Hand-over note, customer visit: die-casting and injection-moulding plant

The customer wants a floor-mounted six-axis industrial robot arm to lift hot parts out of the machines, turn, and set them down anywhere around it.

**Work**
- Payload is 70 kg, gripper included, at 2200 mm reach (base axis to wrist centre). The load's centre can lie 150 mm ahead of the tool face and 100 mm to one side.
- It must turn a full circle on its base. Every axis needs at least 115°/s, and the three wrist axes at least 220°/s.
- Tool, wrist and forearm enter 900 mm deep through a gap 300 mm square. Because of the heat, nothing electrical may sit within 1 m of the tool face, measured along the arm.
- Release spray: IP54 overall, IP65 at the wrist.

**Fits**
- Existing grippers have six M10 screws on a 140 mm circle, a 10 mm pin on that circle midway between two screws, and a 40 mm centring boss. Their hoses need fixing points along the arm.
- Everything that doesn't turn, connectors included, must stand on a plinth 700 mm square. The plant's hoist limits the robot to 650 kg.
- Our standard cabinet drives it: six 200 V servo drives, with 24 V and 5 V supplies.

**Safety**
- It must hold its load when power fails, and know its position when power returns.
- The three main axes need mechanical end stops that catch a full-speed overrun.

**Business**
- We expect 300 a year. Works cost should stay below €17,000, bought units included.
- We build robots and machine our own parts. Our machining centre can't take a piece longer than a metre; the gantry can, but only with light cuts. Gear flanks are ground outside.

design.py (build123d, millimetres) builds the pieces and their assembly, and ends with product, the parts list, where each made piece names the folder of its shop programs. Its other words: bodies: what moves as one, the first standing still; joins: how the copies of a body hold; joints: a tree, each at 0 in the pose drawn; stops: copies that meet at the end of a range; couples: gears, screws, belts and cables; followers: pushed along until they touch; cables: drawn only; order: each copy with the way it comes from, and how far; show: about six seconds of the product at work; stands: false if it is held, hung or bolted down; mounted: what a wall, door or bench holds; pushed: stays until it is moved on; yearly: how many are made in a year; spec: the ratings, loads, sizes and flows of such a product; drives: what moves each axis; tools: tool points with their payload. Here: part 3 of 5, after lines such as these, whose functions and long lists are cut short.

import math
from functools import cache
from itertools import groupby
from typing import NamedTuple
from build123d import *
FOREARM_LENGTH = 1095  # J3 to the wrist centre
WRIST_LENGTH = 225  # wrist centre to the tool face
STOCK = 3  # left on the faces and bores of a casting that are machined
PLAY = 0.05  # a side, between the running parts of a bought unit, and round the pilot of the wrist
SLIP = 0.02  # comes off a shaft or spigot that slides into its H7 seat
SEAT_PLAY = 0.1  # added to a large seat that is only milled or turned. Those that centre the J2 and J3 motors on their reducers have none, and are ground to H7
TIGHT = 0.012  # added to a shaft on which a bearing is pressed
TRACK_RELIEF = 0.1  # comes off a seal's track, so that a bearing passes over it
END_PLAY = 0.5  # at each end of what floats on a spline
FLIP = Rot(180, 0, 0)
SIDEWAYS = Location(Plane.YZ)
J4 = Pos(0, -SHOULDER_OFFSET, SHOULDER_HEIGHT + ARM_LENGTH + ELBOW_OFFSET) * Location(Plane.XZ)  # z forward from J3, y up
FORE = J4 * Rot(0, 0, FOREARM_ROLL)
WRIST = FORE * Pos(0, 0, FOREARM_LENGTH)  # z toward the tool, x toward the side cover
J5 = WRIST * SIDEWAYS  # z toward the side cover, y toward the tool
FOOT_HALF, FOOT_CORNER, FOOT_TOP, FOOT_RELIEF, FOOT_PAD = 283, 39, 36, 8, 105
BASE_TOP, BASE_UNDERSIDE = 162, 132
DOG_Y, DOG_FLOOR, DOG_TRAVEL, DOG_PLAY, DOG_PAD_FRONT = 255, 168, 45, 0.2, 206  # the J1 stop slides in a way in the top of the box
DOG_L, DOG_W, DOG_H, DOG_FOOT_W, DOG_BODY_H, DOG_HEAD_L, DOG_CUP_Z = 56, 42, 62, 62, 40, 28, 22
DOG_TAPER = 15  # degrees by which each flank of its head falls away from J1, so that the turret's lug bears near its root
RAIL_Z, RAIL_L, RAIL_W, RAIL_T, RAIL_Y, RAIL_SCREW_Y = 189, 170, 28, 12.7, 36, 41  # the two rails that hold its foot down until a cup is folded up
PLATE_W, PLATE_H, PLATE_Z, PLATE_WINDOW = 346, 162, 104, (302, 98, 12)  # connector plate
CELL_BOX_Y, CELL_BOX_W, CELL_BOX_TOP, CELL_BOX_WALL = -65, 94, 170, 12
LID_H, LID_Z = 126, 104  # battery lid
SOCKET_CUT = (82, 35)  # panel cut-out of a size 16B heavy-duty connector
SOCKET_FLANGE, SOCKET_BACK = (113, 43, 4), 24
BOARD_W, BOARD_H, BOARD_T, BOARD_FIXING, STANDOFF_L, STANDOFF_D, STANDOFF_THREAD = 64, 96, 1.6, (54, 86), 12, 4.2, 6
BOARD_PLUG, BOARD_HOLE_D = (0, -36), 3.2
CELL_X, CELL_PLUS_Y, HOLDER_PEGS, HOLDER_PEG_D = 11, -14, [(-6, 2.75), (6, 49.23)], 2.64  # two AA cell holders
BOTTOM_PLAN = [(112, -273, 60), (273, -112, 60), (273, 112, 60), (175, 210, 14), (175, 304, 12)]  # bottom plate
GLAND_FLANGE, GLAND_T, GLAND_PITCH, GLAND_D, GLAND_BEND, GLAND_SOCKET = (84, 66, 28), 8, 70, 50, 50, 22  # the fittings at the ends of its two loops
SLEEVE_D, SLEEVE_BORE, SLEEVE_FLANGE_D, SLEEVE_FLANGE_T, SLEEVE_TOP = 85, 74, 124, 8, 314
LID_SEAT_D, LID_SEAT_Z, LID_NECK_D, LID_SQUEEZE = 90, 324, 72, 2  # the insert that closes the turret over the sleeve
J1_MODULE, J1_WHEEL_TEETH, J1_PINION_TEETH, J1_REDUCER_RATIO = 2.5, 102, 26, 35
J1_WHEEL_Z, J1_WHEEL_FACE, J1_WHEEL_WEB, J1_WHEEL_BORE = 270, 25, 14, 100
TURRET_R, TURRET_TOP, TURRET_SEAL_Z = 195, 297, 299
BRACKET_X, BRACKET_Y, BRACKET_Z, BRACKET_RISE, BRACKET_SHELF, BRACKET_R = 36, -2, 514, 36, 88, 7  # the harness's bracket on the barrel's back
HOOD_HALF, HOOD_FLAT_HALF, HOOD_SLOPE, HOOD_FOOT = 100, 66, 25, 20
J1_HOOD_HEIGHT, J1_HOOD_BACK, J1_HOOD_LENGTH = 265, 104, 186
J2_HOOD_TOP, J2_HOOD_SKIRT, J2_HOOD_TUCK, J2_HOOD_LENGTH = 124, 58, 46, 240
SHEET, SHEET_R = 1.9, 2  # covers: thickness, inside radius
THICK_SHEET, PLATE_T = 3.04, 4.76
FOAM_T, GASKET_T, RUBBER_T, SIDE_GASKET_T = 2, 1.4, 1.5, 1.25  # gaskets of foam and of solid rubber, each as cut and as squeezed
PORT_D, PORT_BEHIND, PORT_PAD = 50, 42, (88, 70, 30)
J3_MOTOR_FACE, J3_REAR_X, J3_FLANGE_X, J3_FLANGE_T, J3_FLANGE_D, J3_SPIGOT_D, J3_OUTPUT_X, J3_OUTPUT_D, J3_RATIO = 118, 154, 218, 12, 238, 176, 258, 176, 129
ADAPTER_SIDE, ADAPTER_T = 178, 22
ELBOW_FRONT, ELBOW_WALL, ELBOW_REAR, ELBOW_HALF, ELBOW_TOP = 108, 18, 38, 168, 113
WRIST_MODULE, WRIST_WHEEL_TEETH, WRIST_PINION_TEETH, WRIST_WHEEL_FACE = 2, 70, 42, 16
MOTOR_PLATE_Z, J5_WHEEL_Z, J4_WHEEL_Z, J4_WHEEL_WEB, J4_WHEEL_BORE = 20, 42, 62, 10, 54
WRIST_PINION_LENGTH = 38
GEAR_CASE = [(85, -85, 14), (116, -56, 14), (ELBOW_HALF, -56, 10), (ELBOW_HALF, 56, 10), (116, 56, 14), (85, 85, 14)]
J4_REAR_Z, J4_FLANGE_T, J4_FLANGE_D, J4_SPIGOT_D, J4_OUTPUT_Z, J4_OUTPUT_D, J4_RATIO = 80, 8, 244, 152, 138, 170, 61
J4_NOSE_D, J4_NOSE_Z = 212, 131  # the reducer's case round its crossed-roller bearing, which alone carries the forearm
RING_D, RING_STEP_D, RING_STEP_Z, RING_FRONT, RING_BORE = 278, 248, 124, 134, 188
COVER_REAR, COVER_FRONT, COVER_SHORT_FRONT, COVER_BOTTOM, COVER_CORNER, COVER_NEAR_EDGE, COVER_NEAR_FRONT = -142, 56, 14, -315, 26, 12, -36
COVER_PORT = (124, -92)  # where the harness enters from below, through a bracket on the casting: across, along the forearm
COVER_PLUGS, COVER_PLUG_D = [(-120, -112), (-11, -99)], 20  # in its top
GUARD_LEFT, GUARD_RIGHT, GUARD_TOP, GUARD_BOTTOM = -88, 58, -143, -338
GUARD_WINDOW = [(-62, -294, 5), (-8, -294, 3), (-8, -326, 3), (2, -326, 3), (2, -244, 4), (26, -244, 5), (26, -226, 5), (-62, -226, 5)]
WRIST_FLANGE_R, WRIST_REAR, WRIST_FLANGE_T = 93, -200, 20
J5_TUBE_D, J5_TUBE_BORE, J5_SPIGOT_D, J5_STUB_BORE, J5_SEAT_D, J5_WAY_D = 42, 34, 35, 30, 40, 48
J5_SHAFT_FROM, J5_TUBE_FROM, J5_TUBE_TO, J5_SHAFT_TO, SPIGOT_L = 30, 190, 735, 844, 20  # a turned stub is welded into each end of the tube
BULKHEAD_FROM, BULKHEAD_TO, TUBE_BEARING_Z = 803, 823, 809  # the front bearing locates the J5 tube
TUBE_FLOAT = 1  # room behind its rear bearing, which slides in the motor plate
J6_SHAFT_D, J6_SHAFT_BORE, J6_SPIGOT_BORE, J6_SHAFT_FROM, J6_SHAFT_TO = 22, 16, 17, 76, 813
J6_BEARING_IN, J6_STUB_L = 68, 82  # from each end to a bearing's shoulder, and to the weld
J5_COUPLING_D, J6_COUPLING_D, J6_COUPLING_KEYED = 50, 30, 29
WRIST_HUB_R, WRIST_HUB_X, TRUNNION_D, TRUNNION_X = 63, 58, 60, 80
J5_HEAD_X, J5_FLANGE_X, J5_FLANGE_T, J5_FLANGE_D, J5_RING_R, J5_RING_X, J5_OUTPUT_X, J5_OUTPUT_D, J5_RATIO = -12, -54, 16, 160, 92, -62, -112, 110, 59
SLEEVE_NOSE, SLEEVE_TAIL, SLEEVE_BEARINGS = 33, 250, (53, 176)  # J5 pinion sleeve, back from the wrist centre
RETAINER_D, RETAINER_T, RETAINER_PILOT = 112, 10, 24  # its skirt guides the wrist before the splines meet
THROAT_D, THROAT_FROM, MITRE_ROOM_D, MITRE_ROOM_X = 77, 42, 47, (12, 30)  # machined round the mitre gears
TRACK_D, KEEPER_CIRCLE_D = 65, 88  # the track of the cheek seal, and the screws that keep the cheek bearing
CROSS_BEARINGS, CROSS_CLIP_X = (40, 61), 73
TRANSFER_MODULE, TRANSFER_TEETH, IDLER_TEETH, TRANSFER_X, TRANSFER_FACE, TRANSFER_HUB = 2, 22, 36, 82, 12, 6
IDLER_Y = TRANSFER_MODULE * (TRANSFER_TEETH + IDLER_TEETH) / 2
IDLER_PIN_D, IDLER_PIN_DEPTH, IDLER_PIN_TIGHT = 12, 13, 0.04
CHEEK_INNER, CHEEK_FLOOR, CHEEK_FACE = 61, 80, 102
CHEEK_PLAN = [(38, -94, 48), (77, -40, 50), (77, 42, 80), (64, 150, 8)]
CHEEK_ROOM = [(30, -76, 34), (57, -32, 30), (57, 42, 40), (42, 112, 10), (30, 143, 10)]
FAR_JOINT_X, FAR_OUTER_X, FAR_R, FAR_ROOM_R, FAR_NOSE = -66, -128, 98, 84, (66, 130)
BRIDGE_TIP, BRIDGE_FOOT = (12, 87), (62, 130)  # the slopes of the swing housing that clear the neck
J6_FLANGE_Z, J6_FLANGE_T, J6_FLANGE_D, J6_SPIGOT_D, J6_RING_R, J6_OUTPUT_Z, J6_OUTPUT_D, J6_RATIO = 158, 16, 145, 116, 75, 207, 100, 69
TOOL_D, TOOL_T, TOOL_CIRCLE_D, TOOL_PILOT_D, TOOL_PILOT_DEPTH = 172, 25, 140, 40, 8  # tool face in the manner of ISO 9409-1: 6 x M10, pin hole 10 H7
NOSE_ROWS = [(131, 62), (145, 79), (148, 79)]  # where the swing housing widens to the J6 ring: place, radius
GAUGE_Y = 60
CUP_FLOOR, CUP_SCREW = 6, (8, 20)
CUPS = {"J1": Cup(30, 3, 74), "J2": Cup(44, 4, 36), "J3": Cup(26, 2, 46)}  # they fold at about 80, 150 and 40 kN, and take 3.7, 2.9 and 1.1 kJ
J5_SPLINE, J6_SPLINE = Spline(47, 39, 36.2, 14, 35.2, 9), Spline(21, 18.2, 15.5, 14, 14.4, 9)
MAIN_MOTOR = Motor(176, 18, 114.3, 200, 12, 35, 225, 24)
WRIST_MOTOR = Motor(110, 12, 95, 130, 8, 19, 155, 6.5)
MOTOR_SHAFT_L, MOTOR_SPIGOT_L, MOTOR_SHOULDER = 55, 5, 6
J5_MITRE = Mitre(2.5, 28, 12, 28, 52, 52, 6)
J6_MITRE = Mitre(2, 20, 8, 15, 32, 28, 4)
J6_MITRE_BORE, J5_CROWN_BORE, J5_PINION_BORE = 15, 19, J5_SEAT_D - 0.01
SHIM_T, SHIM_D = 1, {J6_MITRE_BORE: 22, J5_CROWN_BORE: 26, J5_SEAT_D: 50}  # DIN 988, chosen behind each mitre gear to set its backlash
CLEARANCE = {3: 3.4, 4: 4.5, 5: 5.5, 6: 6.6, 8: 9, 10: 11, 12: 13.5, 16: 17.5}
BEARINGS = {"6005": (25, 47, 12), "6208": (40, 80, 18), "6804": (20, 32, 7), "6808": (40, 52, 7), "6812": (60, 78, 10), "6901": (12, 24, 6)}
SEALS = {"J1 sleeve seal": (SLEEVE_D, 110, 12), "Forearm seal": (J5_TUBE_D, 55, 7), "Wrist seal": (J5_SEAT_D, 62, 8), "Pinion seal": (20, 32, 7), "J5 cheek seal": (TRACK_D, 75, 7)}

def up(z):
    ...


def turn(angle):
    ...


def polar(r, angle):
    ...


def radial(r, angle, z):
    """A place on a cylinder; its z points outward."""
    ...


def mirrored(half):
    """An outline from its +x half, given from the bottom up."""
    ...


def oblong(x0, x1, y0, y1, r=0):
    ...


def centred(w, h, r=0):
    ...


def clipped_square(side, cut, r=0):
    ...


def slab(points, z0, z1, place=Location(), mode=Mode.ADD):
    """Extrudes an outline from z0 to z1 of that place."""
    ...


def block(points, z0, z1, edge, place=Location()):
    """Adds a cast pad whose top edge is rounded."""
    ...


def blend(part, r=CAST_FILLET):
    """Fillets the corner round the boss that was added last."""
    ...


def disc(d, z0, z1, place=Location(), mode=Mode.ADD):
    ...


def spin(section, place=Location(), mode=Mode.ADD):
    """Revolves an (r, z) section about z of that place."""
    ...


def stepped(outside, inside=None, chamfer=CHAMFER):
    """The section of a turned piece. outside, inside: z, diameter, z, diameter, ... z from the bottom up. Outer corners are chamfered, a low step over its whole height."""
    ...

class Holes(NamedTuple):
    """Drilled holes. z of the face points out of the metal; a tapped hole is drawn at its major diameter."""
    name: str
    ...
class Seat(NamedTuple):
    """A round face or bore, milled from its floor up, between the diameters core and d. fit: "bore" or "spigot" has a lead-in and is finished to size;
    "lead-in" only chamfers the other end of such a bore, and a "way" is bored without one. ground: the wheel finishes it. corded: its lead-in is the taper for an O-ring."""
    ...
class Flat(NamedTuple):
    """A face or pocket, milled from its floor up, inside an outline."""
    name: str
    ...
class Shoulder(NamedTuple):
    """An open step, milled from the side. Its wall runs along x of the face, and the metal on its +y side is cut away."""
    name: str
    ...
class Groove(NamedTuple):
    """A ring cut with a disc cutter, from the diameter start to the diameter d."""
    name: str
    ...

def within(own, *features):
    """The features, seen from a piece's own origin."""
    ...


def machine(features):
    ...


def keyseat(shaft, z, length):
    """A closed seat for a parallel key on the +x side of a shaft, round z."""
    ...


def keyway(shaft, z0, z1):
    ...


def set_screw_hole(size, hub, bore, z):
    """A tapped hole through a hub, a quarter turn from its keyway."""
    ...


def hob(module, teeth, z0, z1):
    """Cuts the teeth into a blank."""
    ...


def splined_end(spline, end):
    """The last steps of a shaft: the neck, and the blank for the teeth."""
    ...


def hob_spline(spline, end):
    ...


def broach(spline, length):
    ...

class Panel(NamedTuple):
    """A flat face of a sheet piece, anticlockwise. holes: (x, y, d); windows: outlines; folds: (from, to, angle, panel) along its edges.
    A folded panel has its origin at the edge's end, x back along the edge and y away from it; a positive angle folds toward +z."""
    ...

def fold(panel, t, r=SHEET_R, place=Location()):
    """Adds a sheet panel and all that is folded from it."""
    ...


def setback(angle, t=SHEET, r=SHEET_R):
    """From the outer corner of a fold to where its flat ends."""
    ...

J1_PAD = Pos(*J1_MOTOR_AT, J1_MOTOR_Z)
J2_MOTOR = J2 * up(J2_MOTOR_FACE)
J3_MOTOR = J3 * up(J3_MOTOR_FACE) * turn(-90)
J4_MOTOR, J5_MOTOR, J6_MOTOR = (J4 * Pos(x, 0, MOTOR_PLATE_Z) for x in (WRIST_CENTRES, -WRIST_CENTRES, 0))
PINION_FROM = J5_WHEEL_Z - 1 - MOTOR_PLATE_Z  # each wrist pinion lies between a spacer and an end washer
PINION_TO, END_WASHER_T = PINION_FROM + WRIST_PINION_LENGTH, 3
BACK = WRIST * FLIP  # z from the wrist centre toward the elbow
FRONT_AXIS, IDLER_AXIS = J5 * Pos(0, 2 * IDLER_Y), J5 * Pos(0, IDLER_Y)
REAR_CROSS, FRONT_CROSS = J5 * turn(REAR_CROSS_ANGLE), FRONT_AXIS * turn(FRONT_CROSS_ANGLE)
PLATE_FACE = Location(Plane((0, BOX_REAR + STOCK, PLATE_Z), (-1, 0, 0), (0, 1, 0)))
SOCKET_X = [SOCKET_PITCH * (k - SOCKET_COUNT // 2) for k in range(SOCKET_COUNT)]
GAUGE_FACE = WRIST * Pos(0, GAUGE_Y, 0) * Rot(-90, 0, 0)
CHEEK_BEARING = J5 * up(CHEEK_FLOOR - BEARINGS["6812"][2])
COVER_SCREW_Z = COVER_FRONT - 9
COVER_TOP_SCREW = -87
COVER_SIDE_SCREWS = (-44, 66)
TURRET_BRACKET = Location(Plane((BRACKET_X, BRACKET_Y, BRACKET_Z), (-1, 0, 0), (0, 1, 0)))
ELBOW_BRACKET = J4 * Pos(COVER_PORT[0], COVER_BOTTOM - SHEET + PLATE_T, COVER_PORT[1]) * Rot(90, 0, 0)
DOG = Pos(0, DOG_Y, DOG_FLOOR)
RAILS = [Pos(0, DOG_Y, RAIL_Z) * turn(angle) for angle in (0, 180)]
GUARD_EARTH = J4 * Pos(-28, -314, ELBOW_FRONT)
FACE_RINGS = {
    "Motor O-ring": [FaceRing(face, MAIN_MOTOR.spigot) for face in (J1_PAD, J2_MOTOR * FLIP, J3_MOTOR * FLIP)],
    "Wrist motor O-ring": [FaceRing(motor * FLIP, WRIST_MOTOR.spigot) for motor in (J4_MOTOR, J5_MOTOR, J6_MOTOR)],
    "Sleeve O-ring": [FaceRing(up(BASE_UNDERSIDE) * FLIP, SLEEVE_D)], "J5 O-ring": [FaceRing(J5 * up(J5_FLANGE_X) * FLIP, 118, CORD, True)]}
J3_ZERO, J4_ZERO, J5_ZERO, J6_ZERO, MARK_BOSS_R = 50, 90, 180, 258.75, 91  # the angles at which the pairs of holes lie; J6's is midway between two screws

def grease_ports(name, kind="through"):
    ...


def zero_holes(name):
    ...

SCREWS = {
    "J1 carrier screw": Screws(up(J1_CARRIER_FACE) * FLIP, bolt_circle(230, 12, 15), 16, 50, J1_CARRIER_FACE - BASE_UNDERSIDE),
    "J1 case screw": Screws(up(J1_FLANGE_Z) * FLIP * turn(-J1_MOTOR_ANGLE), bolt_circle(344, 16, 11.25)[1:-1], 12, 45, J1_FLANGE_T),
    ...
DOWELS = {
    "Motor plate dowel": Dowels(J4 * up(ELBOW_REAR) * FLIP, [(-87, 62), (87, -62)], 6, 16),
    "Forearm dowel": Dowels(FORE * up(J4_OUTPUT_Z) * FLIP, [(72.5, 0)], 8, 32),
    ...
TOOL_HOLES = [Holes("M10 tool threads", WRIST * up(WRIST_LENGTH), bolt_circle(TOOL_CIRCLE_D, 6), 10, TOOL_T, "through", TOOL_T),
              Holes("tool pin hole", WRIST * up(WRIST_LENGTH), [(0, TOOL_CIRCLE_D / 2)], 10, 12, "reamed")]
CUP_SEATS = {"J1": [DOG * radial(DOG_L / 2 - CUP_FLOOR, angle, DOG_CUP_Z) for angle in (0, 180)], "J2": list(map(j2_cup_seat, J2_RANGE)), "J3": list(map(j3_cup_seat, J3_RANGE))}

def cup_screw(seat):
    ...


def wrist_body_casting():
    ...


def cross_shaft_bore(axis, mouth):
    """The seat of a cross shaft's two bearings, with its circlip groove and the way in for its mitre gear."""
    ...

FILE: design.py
WRIST_BODY_CUTS = within(
    WRIST,
    Seat("rear face", BACK * up(-WRIST_REAR), 2 * WRIST_FLANGE_R + 8, STOCK + 1, 60),
    Seat("sleeve bearings", BACK * up(SLEEVE_BEARINGS[0]), BEARINGS["6208"][1], -WRIST_REAR - SLEEVE_BEARINGS[0], 0, "bore"),
    Seat("throat", BACK * up(THROAT_FROM), THROAT_D, SLEEVE_BEARINGS[0] - THROAT_FROM, 0, "way"),
    Groove("face for the screws", BACK * up(-WRIST_REAR - WRIST_FLANGE_T - STOCK - 1), 2 * WRIST_FLANGE_R + 4, 146, STOCK + 1),
    SCREWS["Wrist screw"].clear(from_behind=True), SCREWS["Retainer screw"].tapped(), DOWELS["Wrist dowel"].holes(True),
    Seat("ring face", J5 * up(J5_RING_X) * FLIP, 2 * J5_RING_R + 6, STOCK + 1, 130),
    Seat("J5 reducer seat", J5 * up(J5_FLANGE_X) * FLIP, J5_FLANGE_D + SEAT_PLAY, J5_FLANGE_X - J5_RING_X, 80, "bore"), FACE_RINGS["J5 O-ring"][0].seat(),
    SCREWS["J5 case screw"].clear(from_behind=True), SCREWS["J5 case screw"].sunk(2),
    Seat("trunnion end", J5 * up(TRUNNION_X), TRUNNION_D + 16, STOCK + 1),
    Seat("trunnion", J5 * up(WRIST_HUB_X + 1), TRUNNION_D + 40, TRUNNION_X - WRIST_HUB_X - 1, TRUNNION_D + TIGHT, "spigot"),
    *cross_shaft_bore(J5, TRUNNION_X))
WRIST_BODY_JIG = within(WRIST, *grease_ports("Wrist body"), *zero_holes("Wrist body"), *(Holes("M4 thread", J5 * radial(J5_RING_R, angle, -50), [(0, 0)], 4, 9, "blind", 7) for angle in (24, 44)))


def make_wrist_body():
    with BuildPart() as part:
        add(wrist_body_casting())
        machine(WRIST_BODY_CUTS + WRIST_BODY_JIG)
    return part.part


def nose_outline(z, r):
    """A section of the swing housing's nose: round on the far side, running out into the cheek on the near one."""
    x, y = polar(r, 80)
    corner = (CHEEK_FACE - 4, min(y, CHEEK_PLAN[-1][0]) - 1, z)
    return Wire([Edge.make_three_point_arc((x, y, z), (-r, 0, z), (x, -y, z)), *Wire.make_polygon([(x, -y, z), (corner[0], -corner[1], z), corner, (x, y, z)], close=False).edges()])


@cache
def swing_casting():
    front = CHEEK_PLAN[-1][1]
    with BuildPart() as part:
        slab(mirrored(CHEEK_PLAN), CHEEK_INNER, CHEEK_FACE + STOCK, SIDEWAYS)
        slab(oblong(-MARK_BOSS_R, -70, -18, 26, 4), CHEEK_FACE - 14, CHEEK_FACE + STOCK, SIDEWAYS)
        blend(part, 3)
        disc(16, -12, 0, WRIST.inverse() * SCREWS["J6 grease plug"].face)
        slab(mirrored([(*BRIDGE_TIP, 10), (*BRIDGE_FOOT, 12), (63, front - 1, 4)]), -27, CHEEK_INNER + 1, SIDEWAYS)
        slab(mirrored([(20, 95, 6), (61, 130, 10), (62, front - 2, 4)]), -50, -26, SIDEWAYS)
        slab(mirrored([(46, 96, 4), (GAUGE_Y + STOCK, 100, 3), (GAUGE_Y + STOCK, 136), (48, front - 3)]), FAR_JOINT_X - STOCK, -49, SIDEWAYS)
        add(Solid.make_loft([nose_outline(z, r) for z, r in NOSE_ROWS], ruled=True))
        disc(2 * J6_RING_R, NOSE_ROWS[-1][0] - 3, J6_FLANGE_Z + STOCK)
        slab(mirrored(CHEEK_ROOM), CHEEK_FLOOR + STOCK, 120, SIDEWAYS, Mode.SUBTRACT)
        disc(60, 50, 120, SIDEWAYS, Mode.SUBTRACT)
        disc(38, 20, 120, up(2 * IDLER_Y) * SIDEWAYS, Mode.SUBTRACT)
        disc(MITRE_ROOM_D - 2 * STOCK, -20, MITRE_ROOM_X[1], up(2 * IDLER_Y) * SIDEWAYS, Mode.SUBTRACT)
        spin([(0, 112), (25, 112, 5), (26, 170), (0, 170)], mode=Mode.SUBTRACT)
    return part.part

SWING_CUTS = within(
    WRIST,
    Flat("cover face", J5 * up(CHEEK_FACE), oblong(-100, 86, -102, 158, 10), STOCK + 1),
    Flat("gear room floor", J5 * up(CHEEK_FLOOR), mirrored([(22, -54, 16), (50, -24, 16), (54, 38, 16), (26, 142.5, 16)]), STOCK + 0.5),
    Seat("J5 bearing", CHEEK_BEARING, BEARINGS["6812"][1], BEARINGS["6812"][2], 0, "bore"),
    Seat("J5 seal", J5 * up(CHEEK_INNER + 2), SEALS["J5 cheek seal"][1], SEALS["J5 cheek seal"][2], 0, "bore"), SCREWS["Keeper screw"].tapped(),
    Seat("trunnion clearance", J5 * up(CHEEK_INNER - 1), TRACK_D + 3, 3),
    *cross_shaft_bore(FRONT_AXIS, CHEEK_FLOOR),
    Groove("room for the mitre gear", FRONT_AXIS * up(MITRE_ROOM_X[0]), MITRE_ROOM_D - 2 * STOCK, MITRE_ROOM_D, MITRE_ROOM_X[1] - MITRE_ROOM_X[0]),
    Holes("idler pin hole", IDLER_AXIS * up(CHEEK_FLOOR), [(0, 0)], IDLER_PIN_D, IDLER_PIN_DEPTH + 1, "reamed"),
    SCREWS["Side cover screw"].tapped(), SCREWS["Mark screw"].tapped(),
    Seat("J6 flange face", WRIST * up(J6_FLANGE_Z), 2 * J6_RING_R + 8, STOCK + 1, 40),
    Seat("J6 spigot seat", WRIST * up(J6_FLANGE_Z - 4), J6_SPIGOT_D + SEAT_PLAY, 4, 40, "bore"),
    SCREWS["J6 case screw"].tapped(),
    Flat("cheek joint", J5 * up(FAR_JOINT_X) * FLIP, oblong(-74, 74, -134, -84, 10), 10),
    SCREWS["Cheek screw"].tapped(), DOWELS["Cheek dowel"].holes(),
    Flat("gauge face", GAUGE_FACE, oblong(-80, -44, -154, -88, 10), STOCK + 3),
    SCREWS["Gauge screw"].tapped())
SWING_JIG = within(WRIST, SCREWS["J6 grease plug"].tapped()._replace(depth=32, kind="through"), *grease_ports("Swing housing"), *zero_holes("Swing housing"))


def make_swing_housing():
    with BuildPart() as part:
        add(swing_casting())
        machine(SWING_CUTS + SWING_JIG)
    return part.part


@cache
def far_cheek_casting():
    with BuildPart() as part:
        with BuildSketch(Plane.XY.offset(FAR_OUTER_X)):
            with BuildLine():
                shoulder = polar(FAR_R, 14)
                ThreePointArc((-shoulder[0], shoulder[1]), (0, -FAR_R), shoulder)
                FilletPolyline(shoulder, FAR_NOSE, (-FAR_NOSE[0], FAR_NOSE[1]), (-shoulder[0], shoulder[1]), radius=12)
            make_face()
        extrude(amount=FAR_JOINT_X + STOCK - FAR_OUTER_X)
        fillet(part.faces().sort_by(Axis.Z)[0].edges(), 10)
        block(centred(20, 16, 5), -8, 3, 2, radial(FAR_R, 192, -101))
        spin([(0, J5_OUTPUT_X + 5), (FAR_ROOM_R - 1, J5_OUTPUT_X + 5, 6), (FAR_ROOM_R, -50), (0, -50)], mode=Mode.SUBTRACT)
    return part.part


FAR_CHEEK_CUTS = within(
    J5,
    Flat("joint face", J5 * up(FAR_JOINT_X), oblong(-106, 106, -106, 138, 10), STOCK + 1),
    Seat("J5 output seat", J5 * up(J5_OUTPUT_X), J5_OUTPUT_D + SEAT_PLAY, 5, 0, "bore"),
    *DOWELS["Cheek dowel"].clocking(), *DOWELS["J5 output dowel"].clocking(),
    SCREWS["J5 output screw"].clear(from_behind=True), SCREWS["Cheek screw"].clear(from_behind=True),
    SCREWS["J5 output screw"].sunk(2), SCREWS["Cheek screw"].sunk(9))


def make_far_cheek():
    with BuildPart() as part:
        add(far_cheek_casting())
        machine(FAR_CHEEK_CUTS)
    return part.part


# ================================================================ turned pieces: z, diameter, z, ... outside and inside
def tip_d(module, teeth):
    return module * (teeth + 2)


SLEEVE = up(BASE_UNDERSIDE - SLEEVE_FLANGE_T)
SLEEVE_L = SLEEVE_TOP - BASE_UNDERSIDE + SLEEVE_FLANGE_T
SLEEVE_STEPS = (0, SLEEVE_FLANGE_D, SLEEVE_FLANGE_T, SLEEVE_D - 2 * SLIP, SLEEVE_L), (0, SLEEVE_BORE, SLEEVE_L)
SLEEVE_TRACK = (TURRET_SEAL_Z - 5 - SLEEVE.position.Z, SLEEVE_L)  # hardened for the seal
SLEEVE_CUTS = within(SLEEVE, SCREWS["Sleeve screw"].clear())


def make_cable_sleeve():
    with BuildPart() as part:
        spin(stepped(*SLEEVE_STEPS, 1))
        machine(SLEEVE_CUTS)
    return part.part


def cup_steps(cup):
    return ((0, cup.d, cup.length),)


def cup_bores(cup):
    return [Holes("bore", up(cup.length), [(0, 0)], cup.d - 2 * cup.wall, cup.length - CUP_FLOOR, "flat"), cup_screw(Location()).clear()]


def make_stop_cup(cup):
    with BuildPart() as part:
        spin(stepped(*cup_steps(cup)))
        machine(cup_bores(cup))
    return part.part


J1_WHEEL = up(J1_WHEEL_Z)
J1_WHEEL_STEPS = (0, tip_d(J1_MODULE, J1_WHEEL_TEETH), J1_WHEEL_FACE), (0, J1_WHEEL_BORE, J1_WHEEL_WEB, 216, J1_WHEEL_FACE)
J1_WHEEL_CUTS = within(J1_WHEEL, SCREWS["J1 wheel screw"].clear())


def make_j1_wheel():
    with BuildPart() as part:
        spin(stepped(*J1_WHEEL_STEPS))
        machine(J1_WHEEL_CUTS)
        hob(J1_MODULE, J1_WHEEL_TEETH, 0, J1_WHEEL_FACE)
    return part.part


J1_PINION_BORE_L = SCREWS["J1 pinion screw"].grip - END_WASHER_T + MOTOR_SHAFT_L - MOTOR_SHOULDER
J1_PINION_STEPS = (0, 56, 32, tip_d(J1_MODULE, J1_PINION_TEETH), 60), (0, MAIN_MOTOR.shaft, J1_PINION_BORE_L, 46, 60)


def make_j1_pinion():
    with BuildPart() as part:
        spin(stepped(*J1_PINION_STEPS))
        keyway(MAIN_MOTOR.shaft, 0, J1_PINION_STEPS[0][-1])
        hob(J1_MODULE, J1_PINION_TEETH, *J1_PINION_STEPS[0][2::2])
    return part.part


WRIST_PINION_STEPS = (0, 36, 20, tip_d(WRIST_MODULE, WRIST_PINION_TEETH), WRIST_PINION_LENGTH), (0, WRIST_MOTOR.shaft, WRIST_PINION_LENGTH)
SPACER_STEPS = (MOTOR_SHOULDER, 30, PINION_FROM), (MOTOR_SHOULDER, WRIST_MOTOR.shaft, PINION_FROM)


def make_wrist_pinion():
    with BuildPart() as part:
        spin(stepped(*WRIST_PINION_STEPS))
        keyway(WRIST_MOTOR.shaft, 0, WRIST_PINION_LENGTH)
        hob(WRIST_MODULE, WRIST_PINION_TEETH, *WRIST_PINION_STEPS[0][2::2])
    return part.part


def make_pinion_spacer():
    with BuildPart() as part:
        spin(stepped(*SPACER_STEPS))
        keyway(WRIST_MOTOR.shaft, MOTOR_SHOULDER, PINION_FROM)
    return part.part


J4_WHEEL = FORE * up(J4_WHEEL_Z)
WRIST_WHEEL_OUTSIDE = (0, tip_d(WRIST_MODULE, WRIST_WHEEL_TEETH), WRIST_WHEEL_FACE)
J4_WHEEL_STEPS = WRIST_WHEEL_OUTSIDE, (0, 110, WRIST_WHEEL_FACE - J4_WHEEL_WEB, J4_WHEEL_BORE, WRIST_WHEEL_FACE)
J4_WHEEL_CUTS = within(J4_WHEEL, SCREWS["J4 wheel screw"].clear())
J5_WHEEL_HUB = ELBOW_REAR - J5_WHEEL_Z  # the wheel lies between the tube's shoulder and its rear bearing
J5_WHEEL_STEPS = (J5_WHEEL_HUB, J5_SEAT_D + 4, *WRIST_WHEEL_OUTSIDE), (J5_WHEEL_HUB, J5_SEAT_D, WRIST_WHEEL_FACE)


def make_j4_wheel():
    with BuildPart() as part:
        spin(stepped(*J4_WHEEL_STEPS))
        machine(J4_WHEEL_CUTS)
        hob(WRIST_MODULE, WRIST_WHEEL_TEETH, 0, WRIST_WHEEL_FACE)
    return part.part


def make_j5_wheel():
    with BuildPart() as part:
        spin(stepped(*J5_WHEEL_STEPS))
        keyway(J5_SEAT_D, J5_WHEEL_HUB, WRIST_WHEEL_FACE)
        hob(WRIST_MODULE, WRIST_WHEEL_TEETH, 0, WRIST_WHEEL_FACE)
    return part.part


RING = J4 * up(ELBOW_FRONT)
RING_L, RING_STEP = RING_FRONT - ELBOW_FRONT, RING_STEP_Z - ELBOW_FRONT
RING_STEPS = (0.5, RING_D, RING_STEP, RING_STEP_D, RING_L), (0.5, J4_FLANGE_D + SEAT_PLAY, J4_FLANGE_T, J4_NOSE_D + 1, J4_NOSE_Z + 0.5 - ELBOW_FRONT, RING_BORE, RING_L)  # it bears on the case's flange alone
RING_CUTS = within(RING, SCREWS["J4 ring screw"].clear(), Holes("M6 thread", J4 * up(RING_FRONT), [polar(114.5, -13.5)], 6, 11, "blind", 9),
                   Holes("marking holes", J4 * up(RING_FRONT), [(-10, 98), (0, 98)], 4, RING_FRONT - J4_NOSE_Z))
RING_JIG = within(RING, *zero_holes("J4 ring"))


def make_j4_ring():
    with BuildPart() as part:
        spin(stepped(*RING_STEPS, 1))
        machine(RING_CUTS + RING_JIG)
    return part.part


# The J6 shaft runs in two bearings inside the J5 tube, and the tube in one at each end of the forearm. Both whirl above 8000 rpm, and work at 4100 and 2400.
# Their seats are ground after welding. The welds are dressed flush and aren't drawn
PILOT_D, PILOT_BORE, PILOT_W = BEARINGS["6804"]
PILOT_SEAT = PILOT_D + 0.011  # k5; these thin bearings have C3 clearance, and their outer rings slide in
J5_HUB_L, J5_TUBE_L, J5_END_L = J5_TUBE_FROM - J5_SHAFT_FROM, J5_TUBE_TO - J5_TUBE_FROM, J5_SHAFT_TO - J5_TUBE_TO
J6_SHAFT_L = J6_SHAFT_TO - J6_SHAFT_FROM - 2 * J6_STUB_L


def tube_steps(d, bore, socket, length):
    """A drawn tube, bored at both ends for the spigots of its stubs."""
    return (0, d, length), (0, socket, SPIGOT_L + 1, bore, length - SPIGOT_L - 1, socket, length)


J5_TUBE_STEPS, J6_SHAFT_STEPS = tube_steps(J5_TUBE_D, J5_TUBE_BORE, J5_SPIGOT_D, J5_TUBE_L), tube_steps(J6_SHAFT_D, J6_SHAFT_BORE, J6_SPIGOT_BORE, J6_SHAFT_L)
J5_HUB_STEPS = ((0, J5_SEAT_D + TIGHT, J5_WHEEL_Z + WRIST_WHEEL_FACE - J5_SHAFT_FROM, J5_TUBE_D, J5_HUB_L, J5_SPIGOT_D - SLIP, J5_HUB_L + SPIGOT_L),
                (0, PILOT_BORE, J6_SHAFT_FROM + J6_BEARING_IN - J5_SHAFT_FROM, J5_STUB_BORE, J5_HUB_L + SPIGOT_L))
J5_HUB_KEY = (J5_WHEEL_Z + WRIST_WHEEL_FACE / 2 - J5_SHAFT_FROM, 14)  # middle, length
J5_HUB_TRACK = (J4_OUTPUT_Z - J5_SHAFT_FROM - 4, J4_OUTPUT_Z - J5_SHAFT_FROM + 12)  # hardened for the seal
J5_HUB_CUTS = [keyseat(J5_SEAT_D, *J5_HUB_KEY)]
J5_END_STEPS = ((-SPIGOT_L, J5_SPIGOT_D - SLIP, 0, J5_TUBE_D, TUBE_BEARING_Z - J5_TUBE_TO, J5_SEAT_D + TIGHT, *splined_end(J5_SPLINE, J5_END_L)),
                (-SPIGOT_L, J5_STUB_BORE, J6_SHAFT_TO - J6_BEARING_IN - END_PLAY - J5_TUBE_TO, PILOT_BORE, J5_END_L))
J6_SHOULDER = J6_STUB_L - J6_BEARING_IN
J6_END_STEPS = ((-SPIGOT_L, J6_SPIGOT_BORE - SLIP, 0, J6_SHAFT_D, J6_SHOULDER, PILOT_SEAT, J6_SHOULDER + PILOT_W + 1, PILOT_D - 0.8, *splined_end(J6_SPLINE, J6_STUB_L)),)


def make_j5_tube():
    with BuildPart() as part:
        spin(stepped(*J5_TUBE_STEPS))
    return part.part


def make_j5_tube_hub():
    with BuildPart() as part:
        spin(stepped(*J5_HUB_STEPS))
        machine(J5_HUB_CUTS)
    return part.part


def make_j5_tube_end():
    with BuildPart() as part:
        spin(stepped(*J5_END_STEPS))
        hob_spline(J5_SPLINE, J5_END_L)
    return part.part


def make_j6_shaft():
    with BuildPart() as part:
        spin(stepped(*J6_SHAFT_STEPS))
    return part.part


def make_j6_shaft_end():
    with BuildPart() as part:
        spin(stepped(*J6_END_STEPS))
        hob_spline(J6_SPLINE, J6_STUB_L)
    return part.part


# The couplings are packed with grease. The J5 one floats between two shoulders; each J6 one seats on the end of a keyed shaft, and the J6 shaft floats between them.
J5_COUPLING_L, J6_COUPLING_L = 2 * J5_SPLINE.reach, J6_COUPLING_KEYED + J6_SPLINE.reach + 1 - END_PLAY
J5_COUPLING_STEPS = (0, J5_COUPLING_D, J5_COUPLING_L), (0, J5_SPLINE.bore, J5_COUPLING_L)
J6_COUPLING_STEPS = (0, J6_COUPLING_D, J6_COUPLING_L), (0, WRIST_MOTOR.shaft, J6_COUPLING_KEYED, J6_SPLINE.bore, J6_COUPLING_L)
J6_COUPLING_SET = set_screw_hole(5, J6_COUPLING_D, WRIST_MOTOR.shaft, 15)


def make_j5_coupling():
    with BuildPart() as part:
        spin(stepped(*J5_COUPLING_STEPS, 1))
        broach(J5_SPLINE, J5_COUPLING_L)
    return part.part


def make_j6_coupling():
    with BuildPart() as part:
        spin(stepped(*J6_COUPLING_STEPS))
        broach(J6_SPLINE, J6_COUPLING_L)
        keyway(WRIST_MOTOR.shaft, 0, J6_COUPLING_L)
        machine([J6_COUPLING_SET])
    return part.part


def mitre_set_hole(gear, bore):
    return set_screw_hole(gear.set_screw, gear.hub, bore, gear.back - gear.set_screw / 2 - 2.5)


# The two pinion shafts and the cross shafts have their origin at the apex of their mitre gear. Every lip seal runs on a track that is hardened and plunge-ground.
MAIN_W, TAIL_BEARING = BEARINGS["6208"][2], SLEEVE_TAIL - SEALS["Pinion seal"][2] - PILOT_W
NOSE_BORE, PINION_FLOAT = PILOT_BORE + 0.02, 0.2  # the J5 pinion closes the nose by 0.016; the thrust of its gear keeps the J6 pinion shaft on the nose bearing
PINION_SLEEVE_STEPS = ((SLEEVE_NOSE, J5_SEAT_D + TIGHT, SLEEVE_BEARINGS[0] + MAIN_W, 48, SLEEVE_BEARINGS[1], J5_SEAT_D + TIGHT, SLEEVE_BEARINGS[1] + MAIN_W + 1, J5_SEAT_D - TRACK_RELIEF, *splined_end(J5_SPLINE, SLEEVE_TAIL)),
                       (SLEEVE_NOSE, NOSE_BORE, SLEEVE_NOSE + PILOT_W, 25, TAIL_BEARING - PINION_FLOAT, PILOT_BORE, SLEEVE_TAIL))
PINION_SLEEVE_TRACK = (-WRIST_REAR - 2, RETAINER_T + 4 - WRIST_REAR)  # hardened for the seal
J5_PINION_SET, J5_PINION_FLAT = mitre_set_hole(J5_MITRE, J5_SEAT_D), 1  # the pinion's rim leaves no room for a keyway: it is pressed on, and its set screw bears on a flat
PINION_SLEEVE_CUTS = [Flat("set screw flat", J5_PINION_SET.face * up((J5_SEAT_D - J5_MITRE.hub) / 2 - J5_PINION_FLAT), centred(20, 8, 3.5), J5_PINION_FLAT + 1)]


def make_j5_pinion_sleeve():
    with BuildPart() as part:
        spin(stepped(*PINION_SLEEVE_STEPS))
        machine(PINION_SLEEVE_CUTS)
        hob_spline(J5_SPLINE, SLEEVE_TAIL)
    return part.part


MITRE_KEY, MITRE_SHOULDER = ((J6_MITRE.front + J6_MITRE.back) / 2, 14), J6_MITRE.back + SHIM_T
PINION_SHAFT_END = FOREARM_LENGTH - J6_SHAFT_TO - 1
PINION_SHAFT_STEPS = ((J6_MITRE.front, J6_MITRE_BORE - SLIP, MITRE_SHOULDER, PILOT_SEAT, SLEEVE_NOSE + PILOT_W, 23, TAIL_BEARING, PILOT_SEAT, TAIL_BEARING + PILOT_W, PILOT_D - TRACK_RELIEF,
                       SLEEVE_TAIL + 1, WRIST_MOTOR.shaft - SLIP, PINION_SHAFT_END),)
PINION_SHAFT_KEY = (SLEEVE_TAIL + 16, 22)
PINION_SHAFT_CUTS = [keyseat(J6_MITRE_BORE, *MITRE_KEY), keyseat(WRIST_MOTOR.shaft, *PINION_SHAFT_KEY)]


def make_j6_pinion_shaft():
    with BuildPart() as part:
        spin(stepped(*PINION_SHAFT_STEPS))
        machine(PINION_SHAFT_CUTS)
    return part.part


TRACK_STEPS = (WRIST_HUB_X + 1, TRACK_D, CHEEK_FLOOR - BEARINGS["6812"][2]), (WRIST_HUB_X + 1, TRUNNION_D - SLIP, CHEEK_FLOOR - BEARINGS["6812"][2])


def make_seal_track():
    """Hardened and ground; it is also the shoulder of the cheek bearing's inner ring."""
    with BuildPart() as part:
        spin(stepped(*TRACK_STEPS))
    return part.part


RETAINER = BACK * up(-WRIST_REAR)
RETAINER_NOSE = SLEEVE_BEARINGS[1] + MAIN_W + WRIST_REAR
RETAINER_STEPS = ((RETAINER_NOSE, BEARINGS["6208"][1] - 2 * SLIP, 0, RETAINER_D - 2 * PLAY, RETAINER_PILOT),
                  (RETAINER_NOSE, 56, RETAINER_T - SEALS["Wrist seal"][2], SEALS["Wrist seal"][1], RETAINER_T, 80, RETAINER_PILOT))
RETAINER_CUTS = within(RETAINER, SCREWS["Retainer screw"].sunk(RETAINER_PILOT - RETAINER_T), SCREWS["Retainer screw"].clear())


def make_bearing_retainer():
    with BuildPart() as part:
        spin(stepped(*RETAINER_STEPS))
        machine(RETAINER_CUTS)
    return part.part


GEAR_END, HUB_X = TRANSFER_X + TRANSFER_FACE, TRANSFER_X - TRANSFER_HUB
CROSS_STEPS = ((J6_MITRE.front, J6_MITRE_BORE - SLIP, MITRE_SHOULDER, 25 + TIGHT, CROSS_BEARINGS[0] + BEARINGS["6005"][2], 30, CROSS_BEARINGS[1], 25 + TIGHT, HUB_X, J6_MITRE_BORE - SLIP, GEAR_END - 0.3),)
TRANSFER_KEY = ((HUB_X + GEAR_END) / 2, MITRE_KEY[1])
CROSS_CUTS = [keyseat(J6_MITRE_BORE, *MITRE_KEY), keyseat(J6_MITRE_BORE, *TRANSFER_KEY)]
END_THREAD = within(REAR_CROSS, SCREWS["Rear gear screw"].tapped())


def make_cross_shaft():
    with BuildPart() as part:
        spin(stepped(*CROSS_STEPS))
        machine(CROSS_CUTS + END_THREAD)
    return part.part


TRANSFER_STEPS = (-TRANSFER_HUB, 24, 0, tip_d(TRANSFER_MODULE, TRANSFER_TEETH), TRANSFER_FACE), (-TRANSFER_HUB, J6_MITRE_BORE, TRANSFER_FACE)
IDLER_STEPS = (-1, tip_d(TRANSFER_MODULE, IDLER_TEETH), TRANSFER_FACE), (-1, 21, 0, BEARINGS["6901"][1] - TIGHT, TRANSFER_FACE)
IDLER_PIN_STEPS = ((-IDLER_PIN_DEPTH, IDLER_PIN_D + IDLER_PIN_TIGHT, 0, 15, TRANSFER_X - CHEEK_FLOOR, IDLER_PIN_D, GEAR_END - CHEEK_FLOOR - 0.3),)
IDLER_THREAD = within(IDLER_AXIS * up(CHEEK_FLOOR), SCREWS["Idler screw"].tapped())


def make_transfer_gear():
    with BuildPart() as part:
        spin(stepped(*TRANSFER_STEPS))
        keyway(J6_MITRE_BORE, -TRANSFER_HUB, TRANSFER_FACE)
        hob(TRANSFER_MODULE, TRANSFER_TEETH, 0, TRANSFER_FACE)
    return part.part


def make_idler_gear():
    with BuildPart() as part:
        spin(stepped(*IDLER_STEPS))
        hob(TRANSFER_MODULE, IDLER_TEETH, -1, TRANSFER_FACE)
    return part.part


def make_idler_pin():
    with BuildPart() as part:
        spin(stepped(*IDLER_PIN_STEPS))
        machine(IDLER_THREAD)
    return part.part


TOOL = WRIST * up(WRIST_LENGTH - TOOL_T)
TOOL_STEPS = (0, TOOL_D, TOOL_T), (0, J6_OUTPUT_D, J6_OUTPUT_Z - WRIST_LENGTH + TOOL_T, 18, TOOL_T - TOOL_PILOT_DEPTH, TOOL_PILOT_D, TOOL_T)
TOOL_CUTS = within(TOOL, SCREWS["Tool flange screw"].sunk(9), SCREWS["Tool flange screw"].clear(), *TOOL_HOLES, *DOWELS["Tool flange dowel"].clocking())
TOOL_JIG = within(TOOL, *zero_holes("Tool flange"), Holes("witness mark", TOOL * radial(TOOL_D / 2, 135, 4), [(0, 0)], 3, 1, "blind", point=118))  # the mark is in line with the J6 pointer at zero


def make_tool_flange():
    with BuildPart() as part:
        spin(stepped(*TOOL_STEPS, 1))
        machine(TOOL_CUTS + TOOL_JIG)
    return part.part


# ================================================================ milled plates
DOG_PLAN, DOG_FOOT_H = centred(DOG_L, DOG_FOOT_W, 2), RAIL_Z - DOG_FLOOR - DOG_PLAY
DOG_HEAD_MIDDLE = (DOG_HEAD_L - DOG_W * math.tan(math.radians(DOG_TAPER))) / 2  # half the head's thickness, midway along its flanks
DOG_CUTS = [
    *(Shoulder("foot", turn(angle) * Pos(0, DOG_W / 2, DOG_FOOT_H), DOG_L, (DOG_FOOT_W - DOG_W) / 2, DOG_H - DOG_FOOT_H) for angle in (0, 180)),
    *(Shoulder("head", Pos(side * DOG_HEAD_MIDDLE, 0, DOG_BODY_H) * turn(side * (DOG_TAPER - 90)), DOG_FOOT_W, DOG_L / 2, DOG_H - DOG_BODY_H) for side in (1, -1)),
    *within(DOG, *(cut for seat in CUP_SEATS["J1"] for cut in (Holes("cup seat", seat * up(CUP_FLOOR), [(0, 0)], CUPS["J1"].d + 0.5, CUP_FLOOR, "flat"), cup_screw(seat).tapped())))]


def make_j1_stop_dog():
    """The turret's lug pushes it along its greased way from either side, so that J1 turns a little over a full circle before a cup meets the way's end."""
    with BuildPart() as part:
        slab(DOG_PLAN, 0, DOG_H)
        machine(DOG_CUTS)
    return part.part


ADAPTER_PLAN, ADAPTER_L = clipped_square(ADAPTER_SIDE, 12, 4), J3_REAR_X - J3_MOTOR_FACE
ADAPTER_CUTS = within(
    J3_MOTOR,
    Seat("spigot", J3_MOTOR * up(ADAPTER_T), 250, ADAPTER_L - ADAPTER_T, J3_SPIGOT_D - SLIP, "spigot", ground=True),
    *FACE_RINGS["Motor O-ring"][2].pilot("motor seat", ADAPTER_L, ground=True),
    SCREWS["J3 motor screw"].tapped(ADAPTER_T), SCREWS["J3 adapter screw"].sunk(9), SCREWS["J3 adapter screw"].clear())
ADAPTER_JIG = within(J3_MOTOR, *grease_ports("J3 adapter"))


def make_j3_adapter():
    with BuildPart() as part:
        slab(ADAPTER_PLAN, 0, ADAPTER_L)
        machine(ADAPTER_CUTS + ADAPTER_JIG)
    return part.part


MOTOR_PLATE_T = ELBOW_REAR - MOTOR_PLATE_Z
TUBE_SEAT_DEPTH = BEARINGS["6808"][2] + TUBE_FLOAT
MOTOR_PLATE_CUTS = within(
    J6_MOTOR,
    Seat("J5 tube bearing", J6_MOTOR * up(MOTOR_PLATE_T - TUBE_SEAT_DEPTH), BEARINGS["6808"][1], TUBE_SEAT_DEPTH, 0, "bore"),
    Seat("J5 tube clearance", J6_MOTOR * up(4), 47, MOTOR_PLATE_T - TUBE_SEAT_DEPTH - 4),
    *DOWELS["Motor plate dowel"].clocking(),
    *(cut for ring, depth in zip(FACE_RINGS["Wrist motor O-ring"], (MOTOR_PLATE_T, MOTOR_PLATE_T, MOTOR_SPIGOT_L + 1)) for cut in ring.pilot("motor seat", depth)),
    *(SCREWS[f"{axis} motor screw"].tapped() for axis in ("J4", "J5", "J6")),
    SCREWS["Motor plate screw"].sunk(7), SCREWS["Motor plate screw"].clear())


def make_motor_plate():
    with BuildPart() as part:
        slab(mirrored(GEAR_CASE), 0, MOTOR_PLATE_T)
        machine(MOTOR_PLATE_CUTS)
    return part.part


# ================================================================ sheet pieces
def screw_holes(name, d=None):
    screws = SCREWS[name]
    return [(x, y, d or CLEARANCE[screws.size]) for x, y in screws.at]


def hood(length, side, end_outline):
    """The roof of a motor hood with its two slopes; side(hand) gives the wall that hangs from each, and the end wall folds down from the roof."""
    roof = HOOD_FLAT_HALF - setback(HOOD_SLOPE)
    slope = (HOOD_HALF - HOOD_FLAT_HALF) / math.cos(math.radians(HOOD_SLOPE)) - setback(HOOD_SLOPE) - setback(90 - HOOD_SLOPE)
    slopes = [Panel(oblong(0, length, 0, slope), folds=[((length, slope), (0, slope), HOOD_SLOPE - 90, side(hand))]) for hand in (-1, 1)]
    half = [(roof, 0), (HOOD_HALF, HOOD_DROP - setback(90)), *end_outline]
    end = Panel([(roof + p[0], *p[1:]) for p in mirrored(half)])  # its seams are left unwelded
    return Panel(oblong(0, length, -roof, roof), folds=[((0, roof), (0, -roof), -90, end), ((0, -roof), (length, -roof), -HOOD_SLOPE, slopes[0]), ((length, roof), (0, roof), -HOOD_SLOPE, slopes[1])])


HOOD_DROP = (HOOD_HALF - HOOD_FLAT_HALF) * math.tan(math.radians(HOOD_SLOPE))
FOOT_L, FOOT_HOLE = HOOD_FOOT - SHEET_R, 12 - SHEET_R


def j1_hood_side(hand):
    height = J1_HOOD_HEIGHT - HOOD_DROP - setback(90 - HOOD_SLOPE) - setback(90)
    along = [J1_HOOD_BACK + x for x, y in SCREWS["J1 hood screw"].at if y > 0]
    foot = Panel([(0, 0), (J1_HOOD_LENGTH, 0), (J1_HOOD_LENGTH, FOOT_L, 4), (0, FOOT_L, 4)], [(x if hand > 0 else J1_HOOD_LENGTH - x, FOOT_HOLE, CLEARANCE[5]) for x in along])
    return Panel(oblong(0, J1_HOOD_LENGTH, 0, height), folds=[((J1_HOOD_LENGTH, height), (0, height), 90, foot)])


def j2_hood_side(hand):
    top = J2_HOOD_TOP - HOOD_DROP - setback(90 - HOOD_SLOPE)  # of the flat, above J2
    length, height = J2_HOOD_LENGTH - setback(90), top + J2_HOOD_SKIRT - setback(J2_HOOD_TUCK)
    first, last, tuck = top - 46, top + 42, length - 36
    heights = [top + y for x, y in SCREWS["J2 hood screw"].at if x > 0]
    foot = Panel([(0, 0), (last - first, 0), (last - first, FOOT_L, 4), (0, FOOT_L, 4)], [(last - v if hand > 0 else v - first, FOOT_HOLE, CLEARANCE[5]) for v in heights])
    skirt = Panel([(0, 0), (tuck, 0), (tuck, 48, 4), (0, 48, 4)])
    if hand > 0:
        slot = [(length, 14), (52, 14, 12), (52, 52, 12), (length, 52)]  # open, so that the hood comes off past the motor's cables
        return Panel([(0, 0), (length, 0), *slot, (length, height), (0, height)], folds=[((length, first), (length, last), 90, foot), ((tuck, height), (0, height), -J2_HOOD_TUCK, skirt)])
    return Panel(oblong(0, length, 0, height), folds=[((0, last), (0, first), 90, foot), ((length, height), (length - tuck, height), -J2_HOOD_TUCK, skirt)])


J1_HOOD = J1_PAD * Pos(-J1_HOOD_BACK, 0, J1_HOOD_HEIGHT - SHEET)
J1_HOOD_PANEL = hood(J1_HOOD_LENGTH, j1_hood_side, [(HOOD_HALF, J1_HOOD_HEIGHT - 6, 3)])
J2_HOOD = J2_MOTOR * Location(Plane((0, J2_HOOD_TOP - SHEET, -J2_HOOD_LENGTH), (0, 0, 1), (0, 1, 0)))
J2_HOOD_PANEL = hood(J2_HOOD_LENGTH - setback(90), j2_hood_side, [(HOOD_HALF, J2_HOOD_TOP + J2_HOOD_SKIRT - setback(90), 3), (HOOD_HALF - 36, J2_HOOD_TOP + J2_HOOD_SKIRT + 32, 3)])

def make_j1_hood():
    with BuildPart() as part:
        fold(J1_HOOD_PANEL, SHEET)
    return part.part


def make_j2_hood():
    with BuildPart() as part:
        fold(J2_HOOD_PANEL, SHEET)
    return part.part


def elbow_cover_panel():
    x, top, bottom = ELBOW_HALF + 2 - SHEET_R, ELBOW_TOP - SHEET_R, COVER_BOTTOM + SHEET_R
    cut = COVER_CORNER - SHEET_R * (2 - math.sqrt(2))
    start = COVER_REAR + SHEET + SHEET_R
    deep, short, hole = COVER_FRONT - start, COVER_SHORT_FRONT - start, COVER_SCREW_Z - start
    corner, relief = top - cut, 1  # the seams between the flanges are left unwelded

    def flap(a, b, depth, *holes, cut_back=()):
        """A flange along the edge from a to b, relieved at both ends; its holes are measured from b."""
        along, width = (Vector(b) - Vector(a)).normalized() * relief, math.dist(a, b) - 2 * relief
        rim = [(0, 0), (width, 0), (width, depth, 3), *(cut_back or [(0, depth, 3)])]
        return tuple(Vector(a) + along)[:2], tuple(Vector(b) - along)[:2], 90, Panel(rim, [(u - relief, v, d) for u, v, d in holes])

    slope_hole = (cut / math.sqrt(2), hole, CLEARANCE[5])
    return Panel(mirrored([(x, bottom), (x, corner), (x - cut, top)]), folds=[
        flap((x, corner), (x - cut, top), deep, slope_hole), flap((cut - x, top), (-x, corner), deep, slope_hole),
        flap((x, COVER_NEAR_EDGE), (x, corner), COVER_NEAR_FRONT - start),
        flap((x - cut, top), (cut - x, top), deep, (COVER_TOP_SCREW + x - cut, hole, CLEARANCE[5]), *((u + x - cut, z - start, COVER_PLUG_D) for u, z in COVER_PLUGS)),
        flap((-x, bottom), (COVER_PORT[0] - 60, bottom), short - 24),
        flap((-x, corner), (-x, bottom), deep, *((y - bottom, hole, CLEARANCE[5]) for y in COVER_SIDE_SCREWS), cut_back=[(248, deep, 6), (206, short, 6), (0, short, 3)])])


COVER, COVER_PANEL = J4 * up(COVER_REAR), elbow_cover_panel()


def make_elbow_cover():
    with BuildPart() as part:
        fold(COVER_PANEL, SHEET)
    return part.part


GUARD_R, GUARD_SIDE_TOP = 3, -195
GUARD_SIDE = GUARD_SIDE_TOP - GUARD_BOTTOM
GUARD_PANEL = Panel(
    [(GUARD_LEFT, GUARD_BOTTOM), (GUARD_RIGHT, GUARD_BOTTOM), (GUARD_RIGHT, GUARD_TOP, 6), (GUARD_LEFT, GUARD_TOP, 6)],
    [*screw_holes("Guard screw"), (*tuple((J4.inverse() * GUARD_EARTH).position)[:2], CLEARANCE[6])],
    [GUARD_WINDOW],
    [((GUARD_RIGHT, GUARD_BOTTOM), (GUARD_RIGHT, GUARD_SIDE_TOP), -90, Panel([(0, 0), (GUARD_SIDE, 0), (GUARD_SIDE, 86, 4), (76, 86, 4), (76, 62, 4), (22, 15, 4), (0, 15, 3)])),
     ((GUARD_LEFT, GUARD_SIDE_TOP), (GUARD_LEFT, GUARD_BOTTOM), -90, Panel([(0, 0), (GUARD_SIDE, 0), (GUARD_SIDE, 86, 4), (0, 86, 4)])),
     ((GUARD_LEFT, GUARD_BOTTOM), (GUARD_RIGHT, GUARD_BOTTOM), -90, Panel([(0, 0), (GUARD_RIGHT - GUARD_LEFT, 0), (GUARD_RIGHT - GUARD_LEFT, 86, 4), (0, 86, 4)]))])


def make_j3_guard():
    with BuildPart() as part:
        fold(GUARD_PANEL, THICK_SHEET, GUARD_R)
    return part.part


CONNECTOR_PANEL = Panel(centred(PLATE_W, PLATE_H, 6), screw_holes("Connector plate screw"), [[(middle + x, y, r) for x, y, r in centred(*SOCKET_CUT[::-1], 2)] for middle in SOCKET_X])
CONNECTOR_JIG = within(PLATE_FACE * up(GASKET_T), *(SCREWS[f"{kind} socket screw"].tapped(PLATE_T) for kind in ("Power", "Signal")))
CONNECTOR_GASKET_PANEL = CONNECTOR_PANEL._replace(windows=[centred(PLATE_WINDOW[0], PLATE_H - 40, PLATE_WINDOW[2])])
SOCKET_GASKET_PANEL = Panel(centred(*SOCKET_FLANGE), screw_holes("Signal socket screw"), [centred(*SOCKET_CUT, 2)])
LID_PANEL = Panel(centred(CELL_BOX_W - 2, LID_H, 4), screw_holes("Battery lid screw") + screw_holes("Board screw", STANDOFF_D))
LID_GASKET_PANEL = Panel(LID_PANEL.points, screw_holes("Battery lid screw"), [centred(CELL_BOX_W - 2 * CELL_BOX_WALL, LID_H - 2 * CELL_BOX_WALL, 4)])
SIDE_COVER_PANEL = Panel(mirrored(CHEEK_PLAN), screw_holes("Side cover screw"))
SIDE_GASKET_PANEL = SIDE_COVER_PANEL._replace(windows=[mirrored(CHEEK_ROOM)])
GAUGE_PANEL = Panel([(-64, -197, 2), (-51, -197, 2), (-50, -96, 2), (-65, -96, 2), (-65, -136, 2)], screw_holes("Gauge screw"))
BOTTOM = up(FOOT_RELIEF) * FLIP
BOTTOM_PANEL = Panel([(x, -y, r) for x, y, r in mirrored(BOTTOM_PLAN)][::-1], screw_holes("Bottom plate screw"))
BOTTOM_GASKET_PANEL = BOTTOM_PANEL._replace(windows=[mirrored([(156, -291, 6), (156, -205, 10), (257, -104, 180), (257, 106, 240), (106, 257, 240)])])
MARK_PANEL = Panel(centred(12, 40, 2), screw_holes("Mark screw"))  # it marks the boss with the swing housing's J5 pin hole
RAIL_PANEL = Panel(oblong(-RAIL_L / 2, RAIL_L / 2, RAIL_Y - RAIL_W / 2, RAIL_Y + RAIL_W / 2, 3))
RAIL_JIG = within(RAILS[0], SCREWS["Rail screw"]._replace(at=[(x, y) for x, y in SCREWS["Rail screw"].at if y > 0]).clear())
INSERT_PANEL = Panel([(-42, -48, 20), (48, -48, 40), (68, 14, 20), (40, 64, 20), (-42, 64, 8)], [(0, 0, LID_NECK_D), *screw_holes("Insert plate screw")])
BRACKET_HALF = GLAND_FLANGE[0] / 2 + 3
TURRET_BRACKET_PANEL = Panel([(-BRACKET_HALF, -20, 6), (BRACKET_HALF, -20, 6), (BRACKET_HALF, BRACKET_RISE), (-BRACKET_HALF, BRACKET_RISE)], screw_holes("Turret bracket screw"), folds=[
    ((BRACKET_HALF, BRACKET_RISE), (-BRACKET_HALF, BRACKET_RISE), 90,
     Panel([(0, 0), (2 * BRACKET_HALF, 0), (2 * BRACKET_HALF, BRACKET_SHELF, 20), (0, BRACKET_SHELF, 20)], [(BRACKET_HALF, BRACKET_SHELF / 2, PORT_D)]))])
TURRET_BRACKET_JIG = within(TURRET_BRACKET, SCREWS["Turret gland screw"].tapped(PLATE_T))
ELBOW_BRACKET_PANEL = Panel([(-56, -44, 6), (56, -44, 6), (64, 122, 6), (22, 122, 6), (-56, 44, 10)], [(0, 0, PORT_D), *screw_holes("Elbow bracket screw")])
ELBOW_BRACKET_JIG = within(ELBOW_BRACKET, SCREWS["Elbow gland screw"].tapped(PLATE_T))


def flat_piece(panel, t, features=()):
    with BuildPart() as part:
        fold(panel, t)
        machine(features)
    return part.part


def make_connector_plate():
    return flat_piece(CONNECTOR_PANEL, PLATE_T, CONNECTOR_JIG)


def make_connector_gasket():
    return flat_piece(CONNECTOR_GASKET_PANEL, FOAM_T)


def make_socket_gasket():
    return flat_piece(SOCKET_GASKET_PANEL, FOAM_T)


def make_bottom_plate():
    return flat_piece(BOTTOM_PANEL, SHEET)


def make_bottom_gasket():
    return flat_piece(BOTTOM_GASKET_PANEL, FOAM_T)


def make_battery_lid():
    return flat_piece(LID_PANEL, THICK_SHEET)


def make_lid_gasket():
    return flat_piece(LID_GASKET_PANEL, FOAM_T)


def make_side_cover():
    return flat_piece(SIDE_COVER_PANEL, PLATE_T)


def make_side_gasket():
    return flat_piece(SIDE_GASKET_PANEL, RUBBER_T)


def make_stop_rail():
    return flat_piece(RAIL_PANEL, RAIL_T, RAIL_JIG)


def make_insert_plate():
    return flat_piece(INSERT_PANEL, PLATE_T)


def make_elbow_bracket():
    return flat_piece(ELBOW_BRACKET_PANEL, PLATE_T, ELBOW_BRACKET_JIG)


def make_turret_bracket():
    with BuildPart() as part:
        fold(TURRET_BRACKET_PANEL, PLATE_T, BRACKET_R)
        machine(TURRET_BRACKET_JIG)
    return part.part


def make_j6_zero_gauge():
    return flat_piece(GAUGE_PANEL, PLATE_T)


def make_j5_zero_mark():
    return flat_piece(MARK_PANEL, SHEET)


def make_battery_board():
    pegs = [(s * CELL_X + x, CELL_PLUS_Y + y, HOLDER_PEG_D) for s in (1, -1) for x, y in HOLDER_PEGS]
    return flat_piece(Panel(centred(BOARD_W, BOARD_H), screw_holes("Board screw", BOARD_HOLE_D) + pegs), BOARD_T)
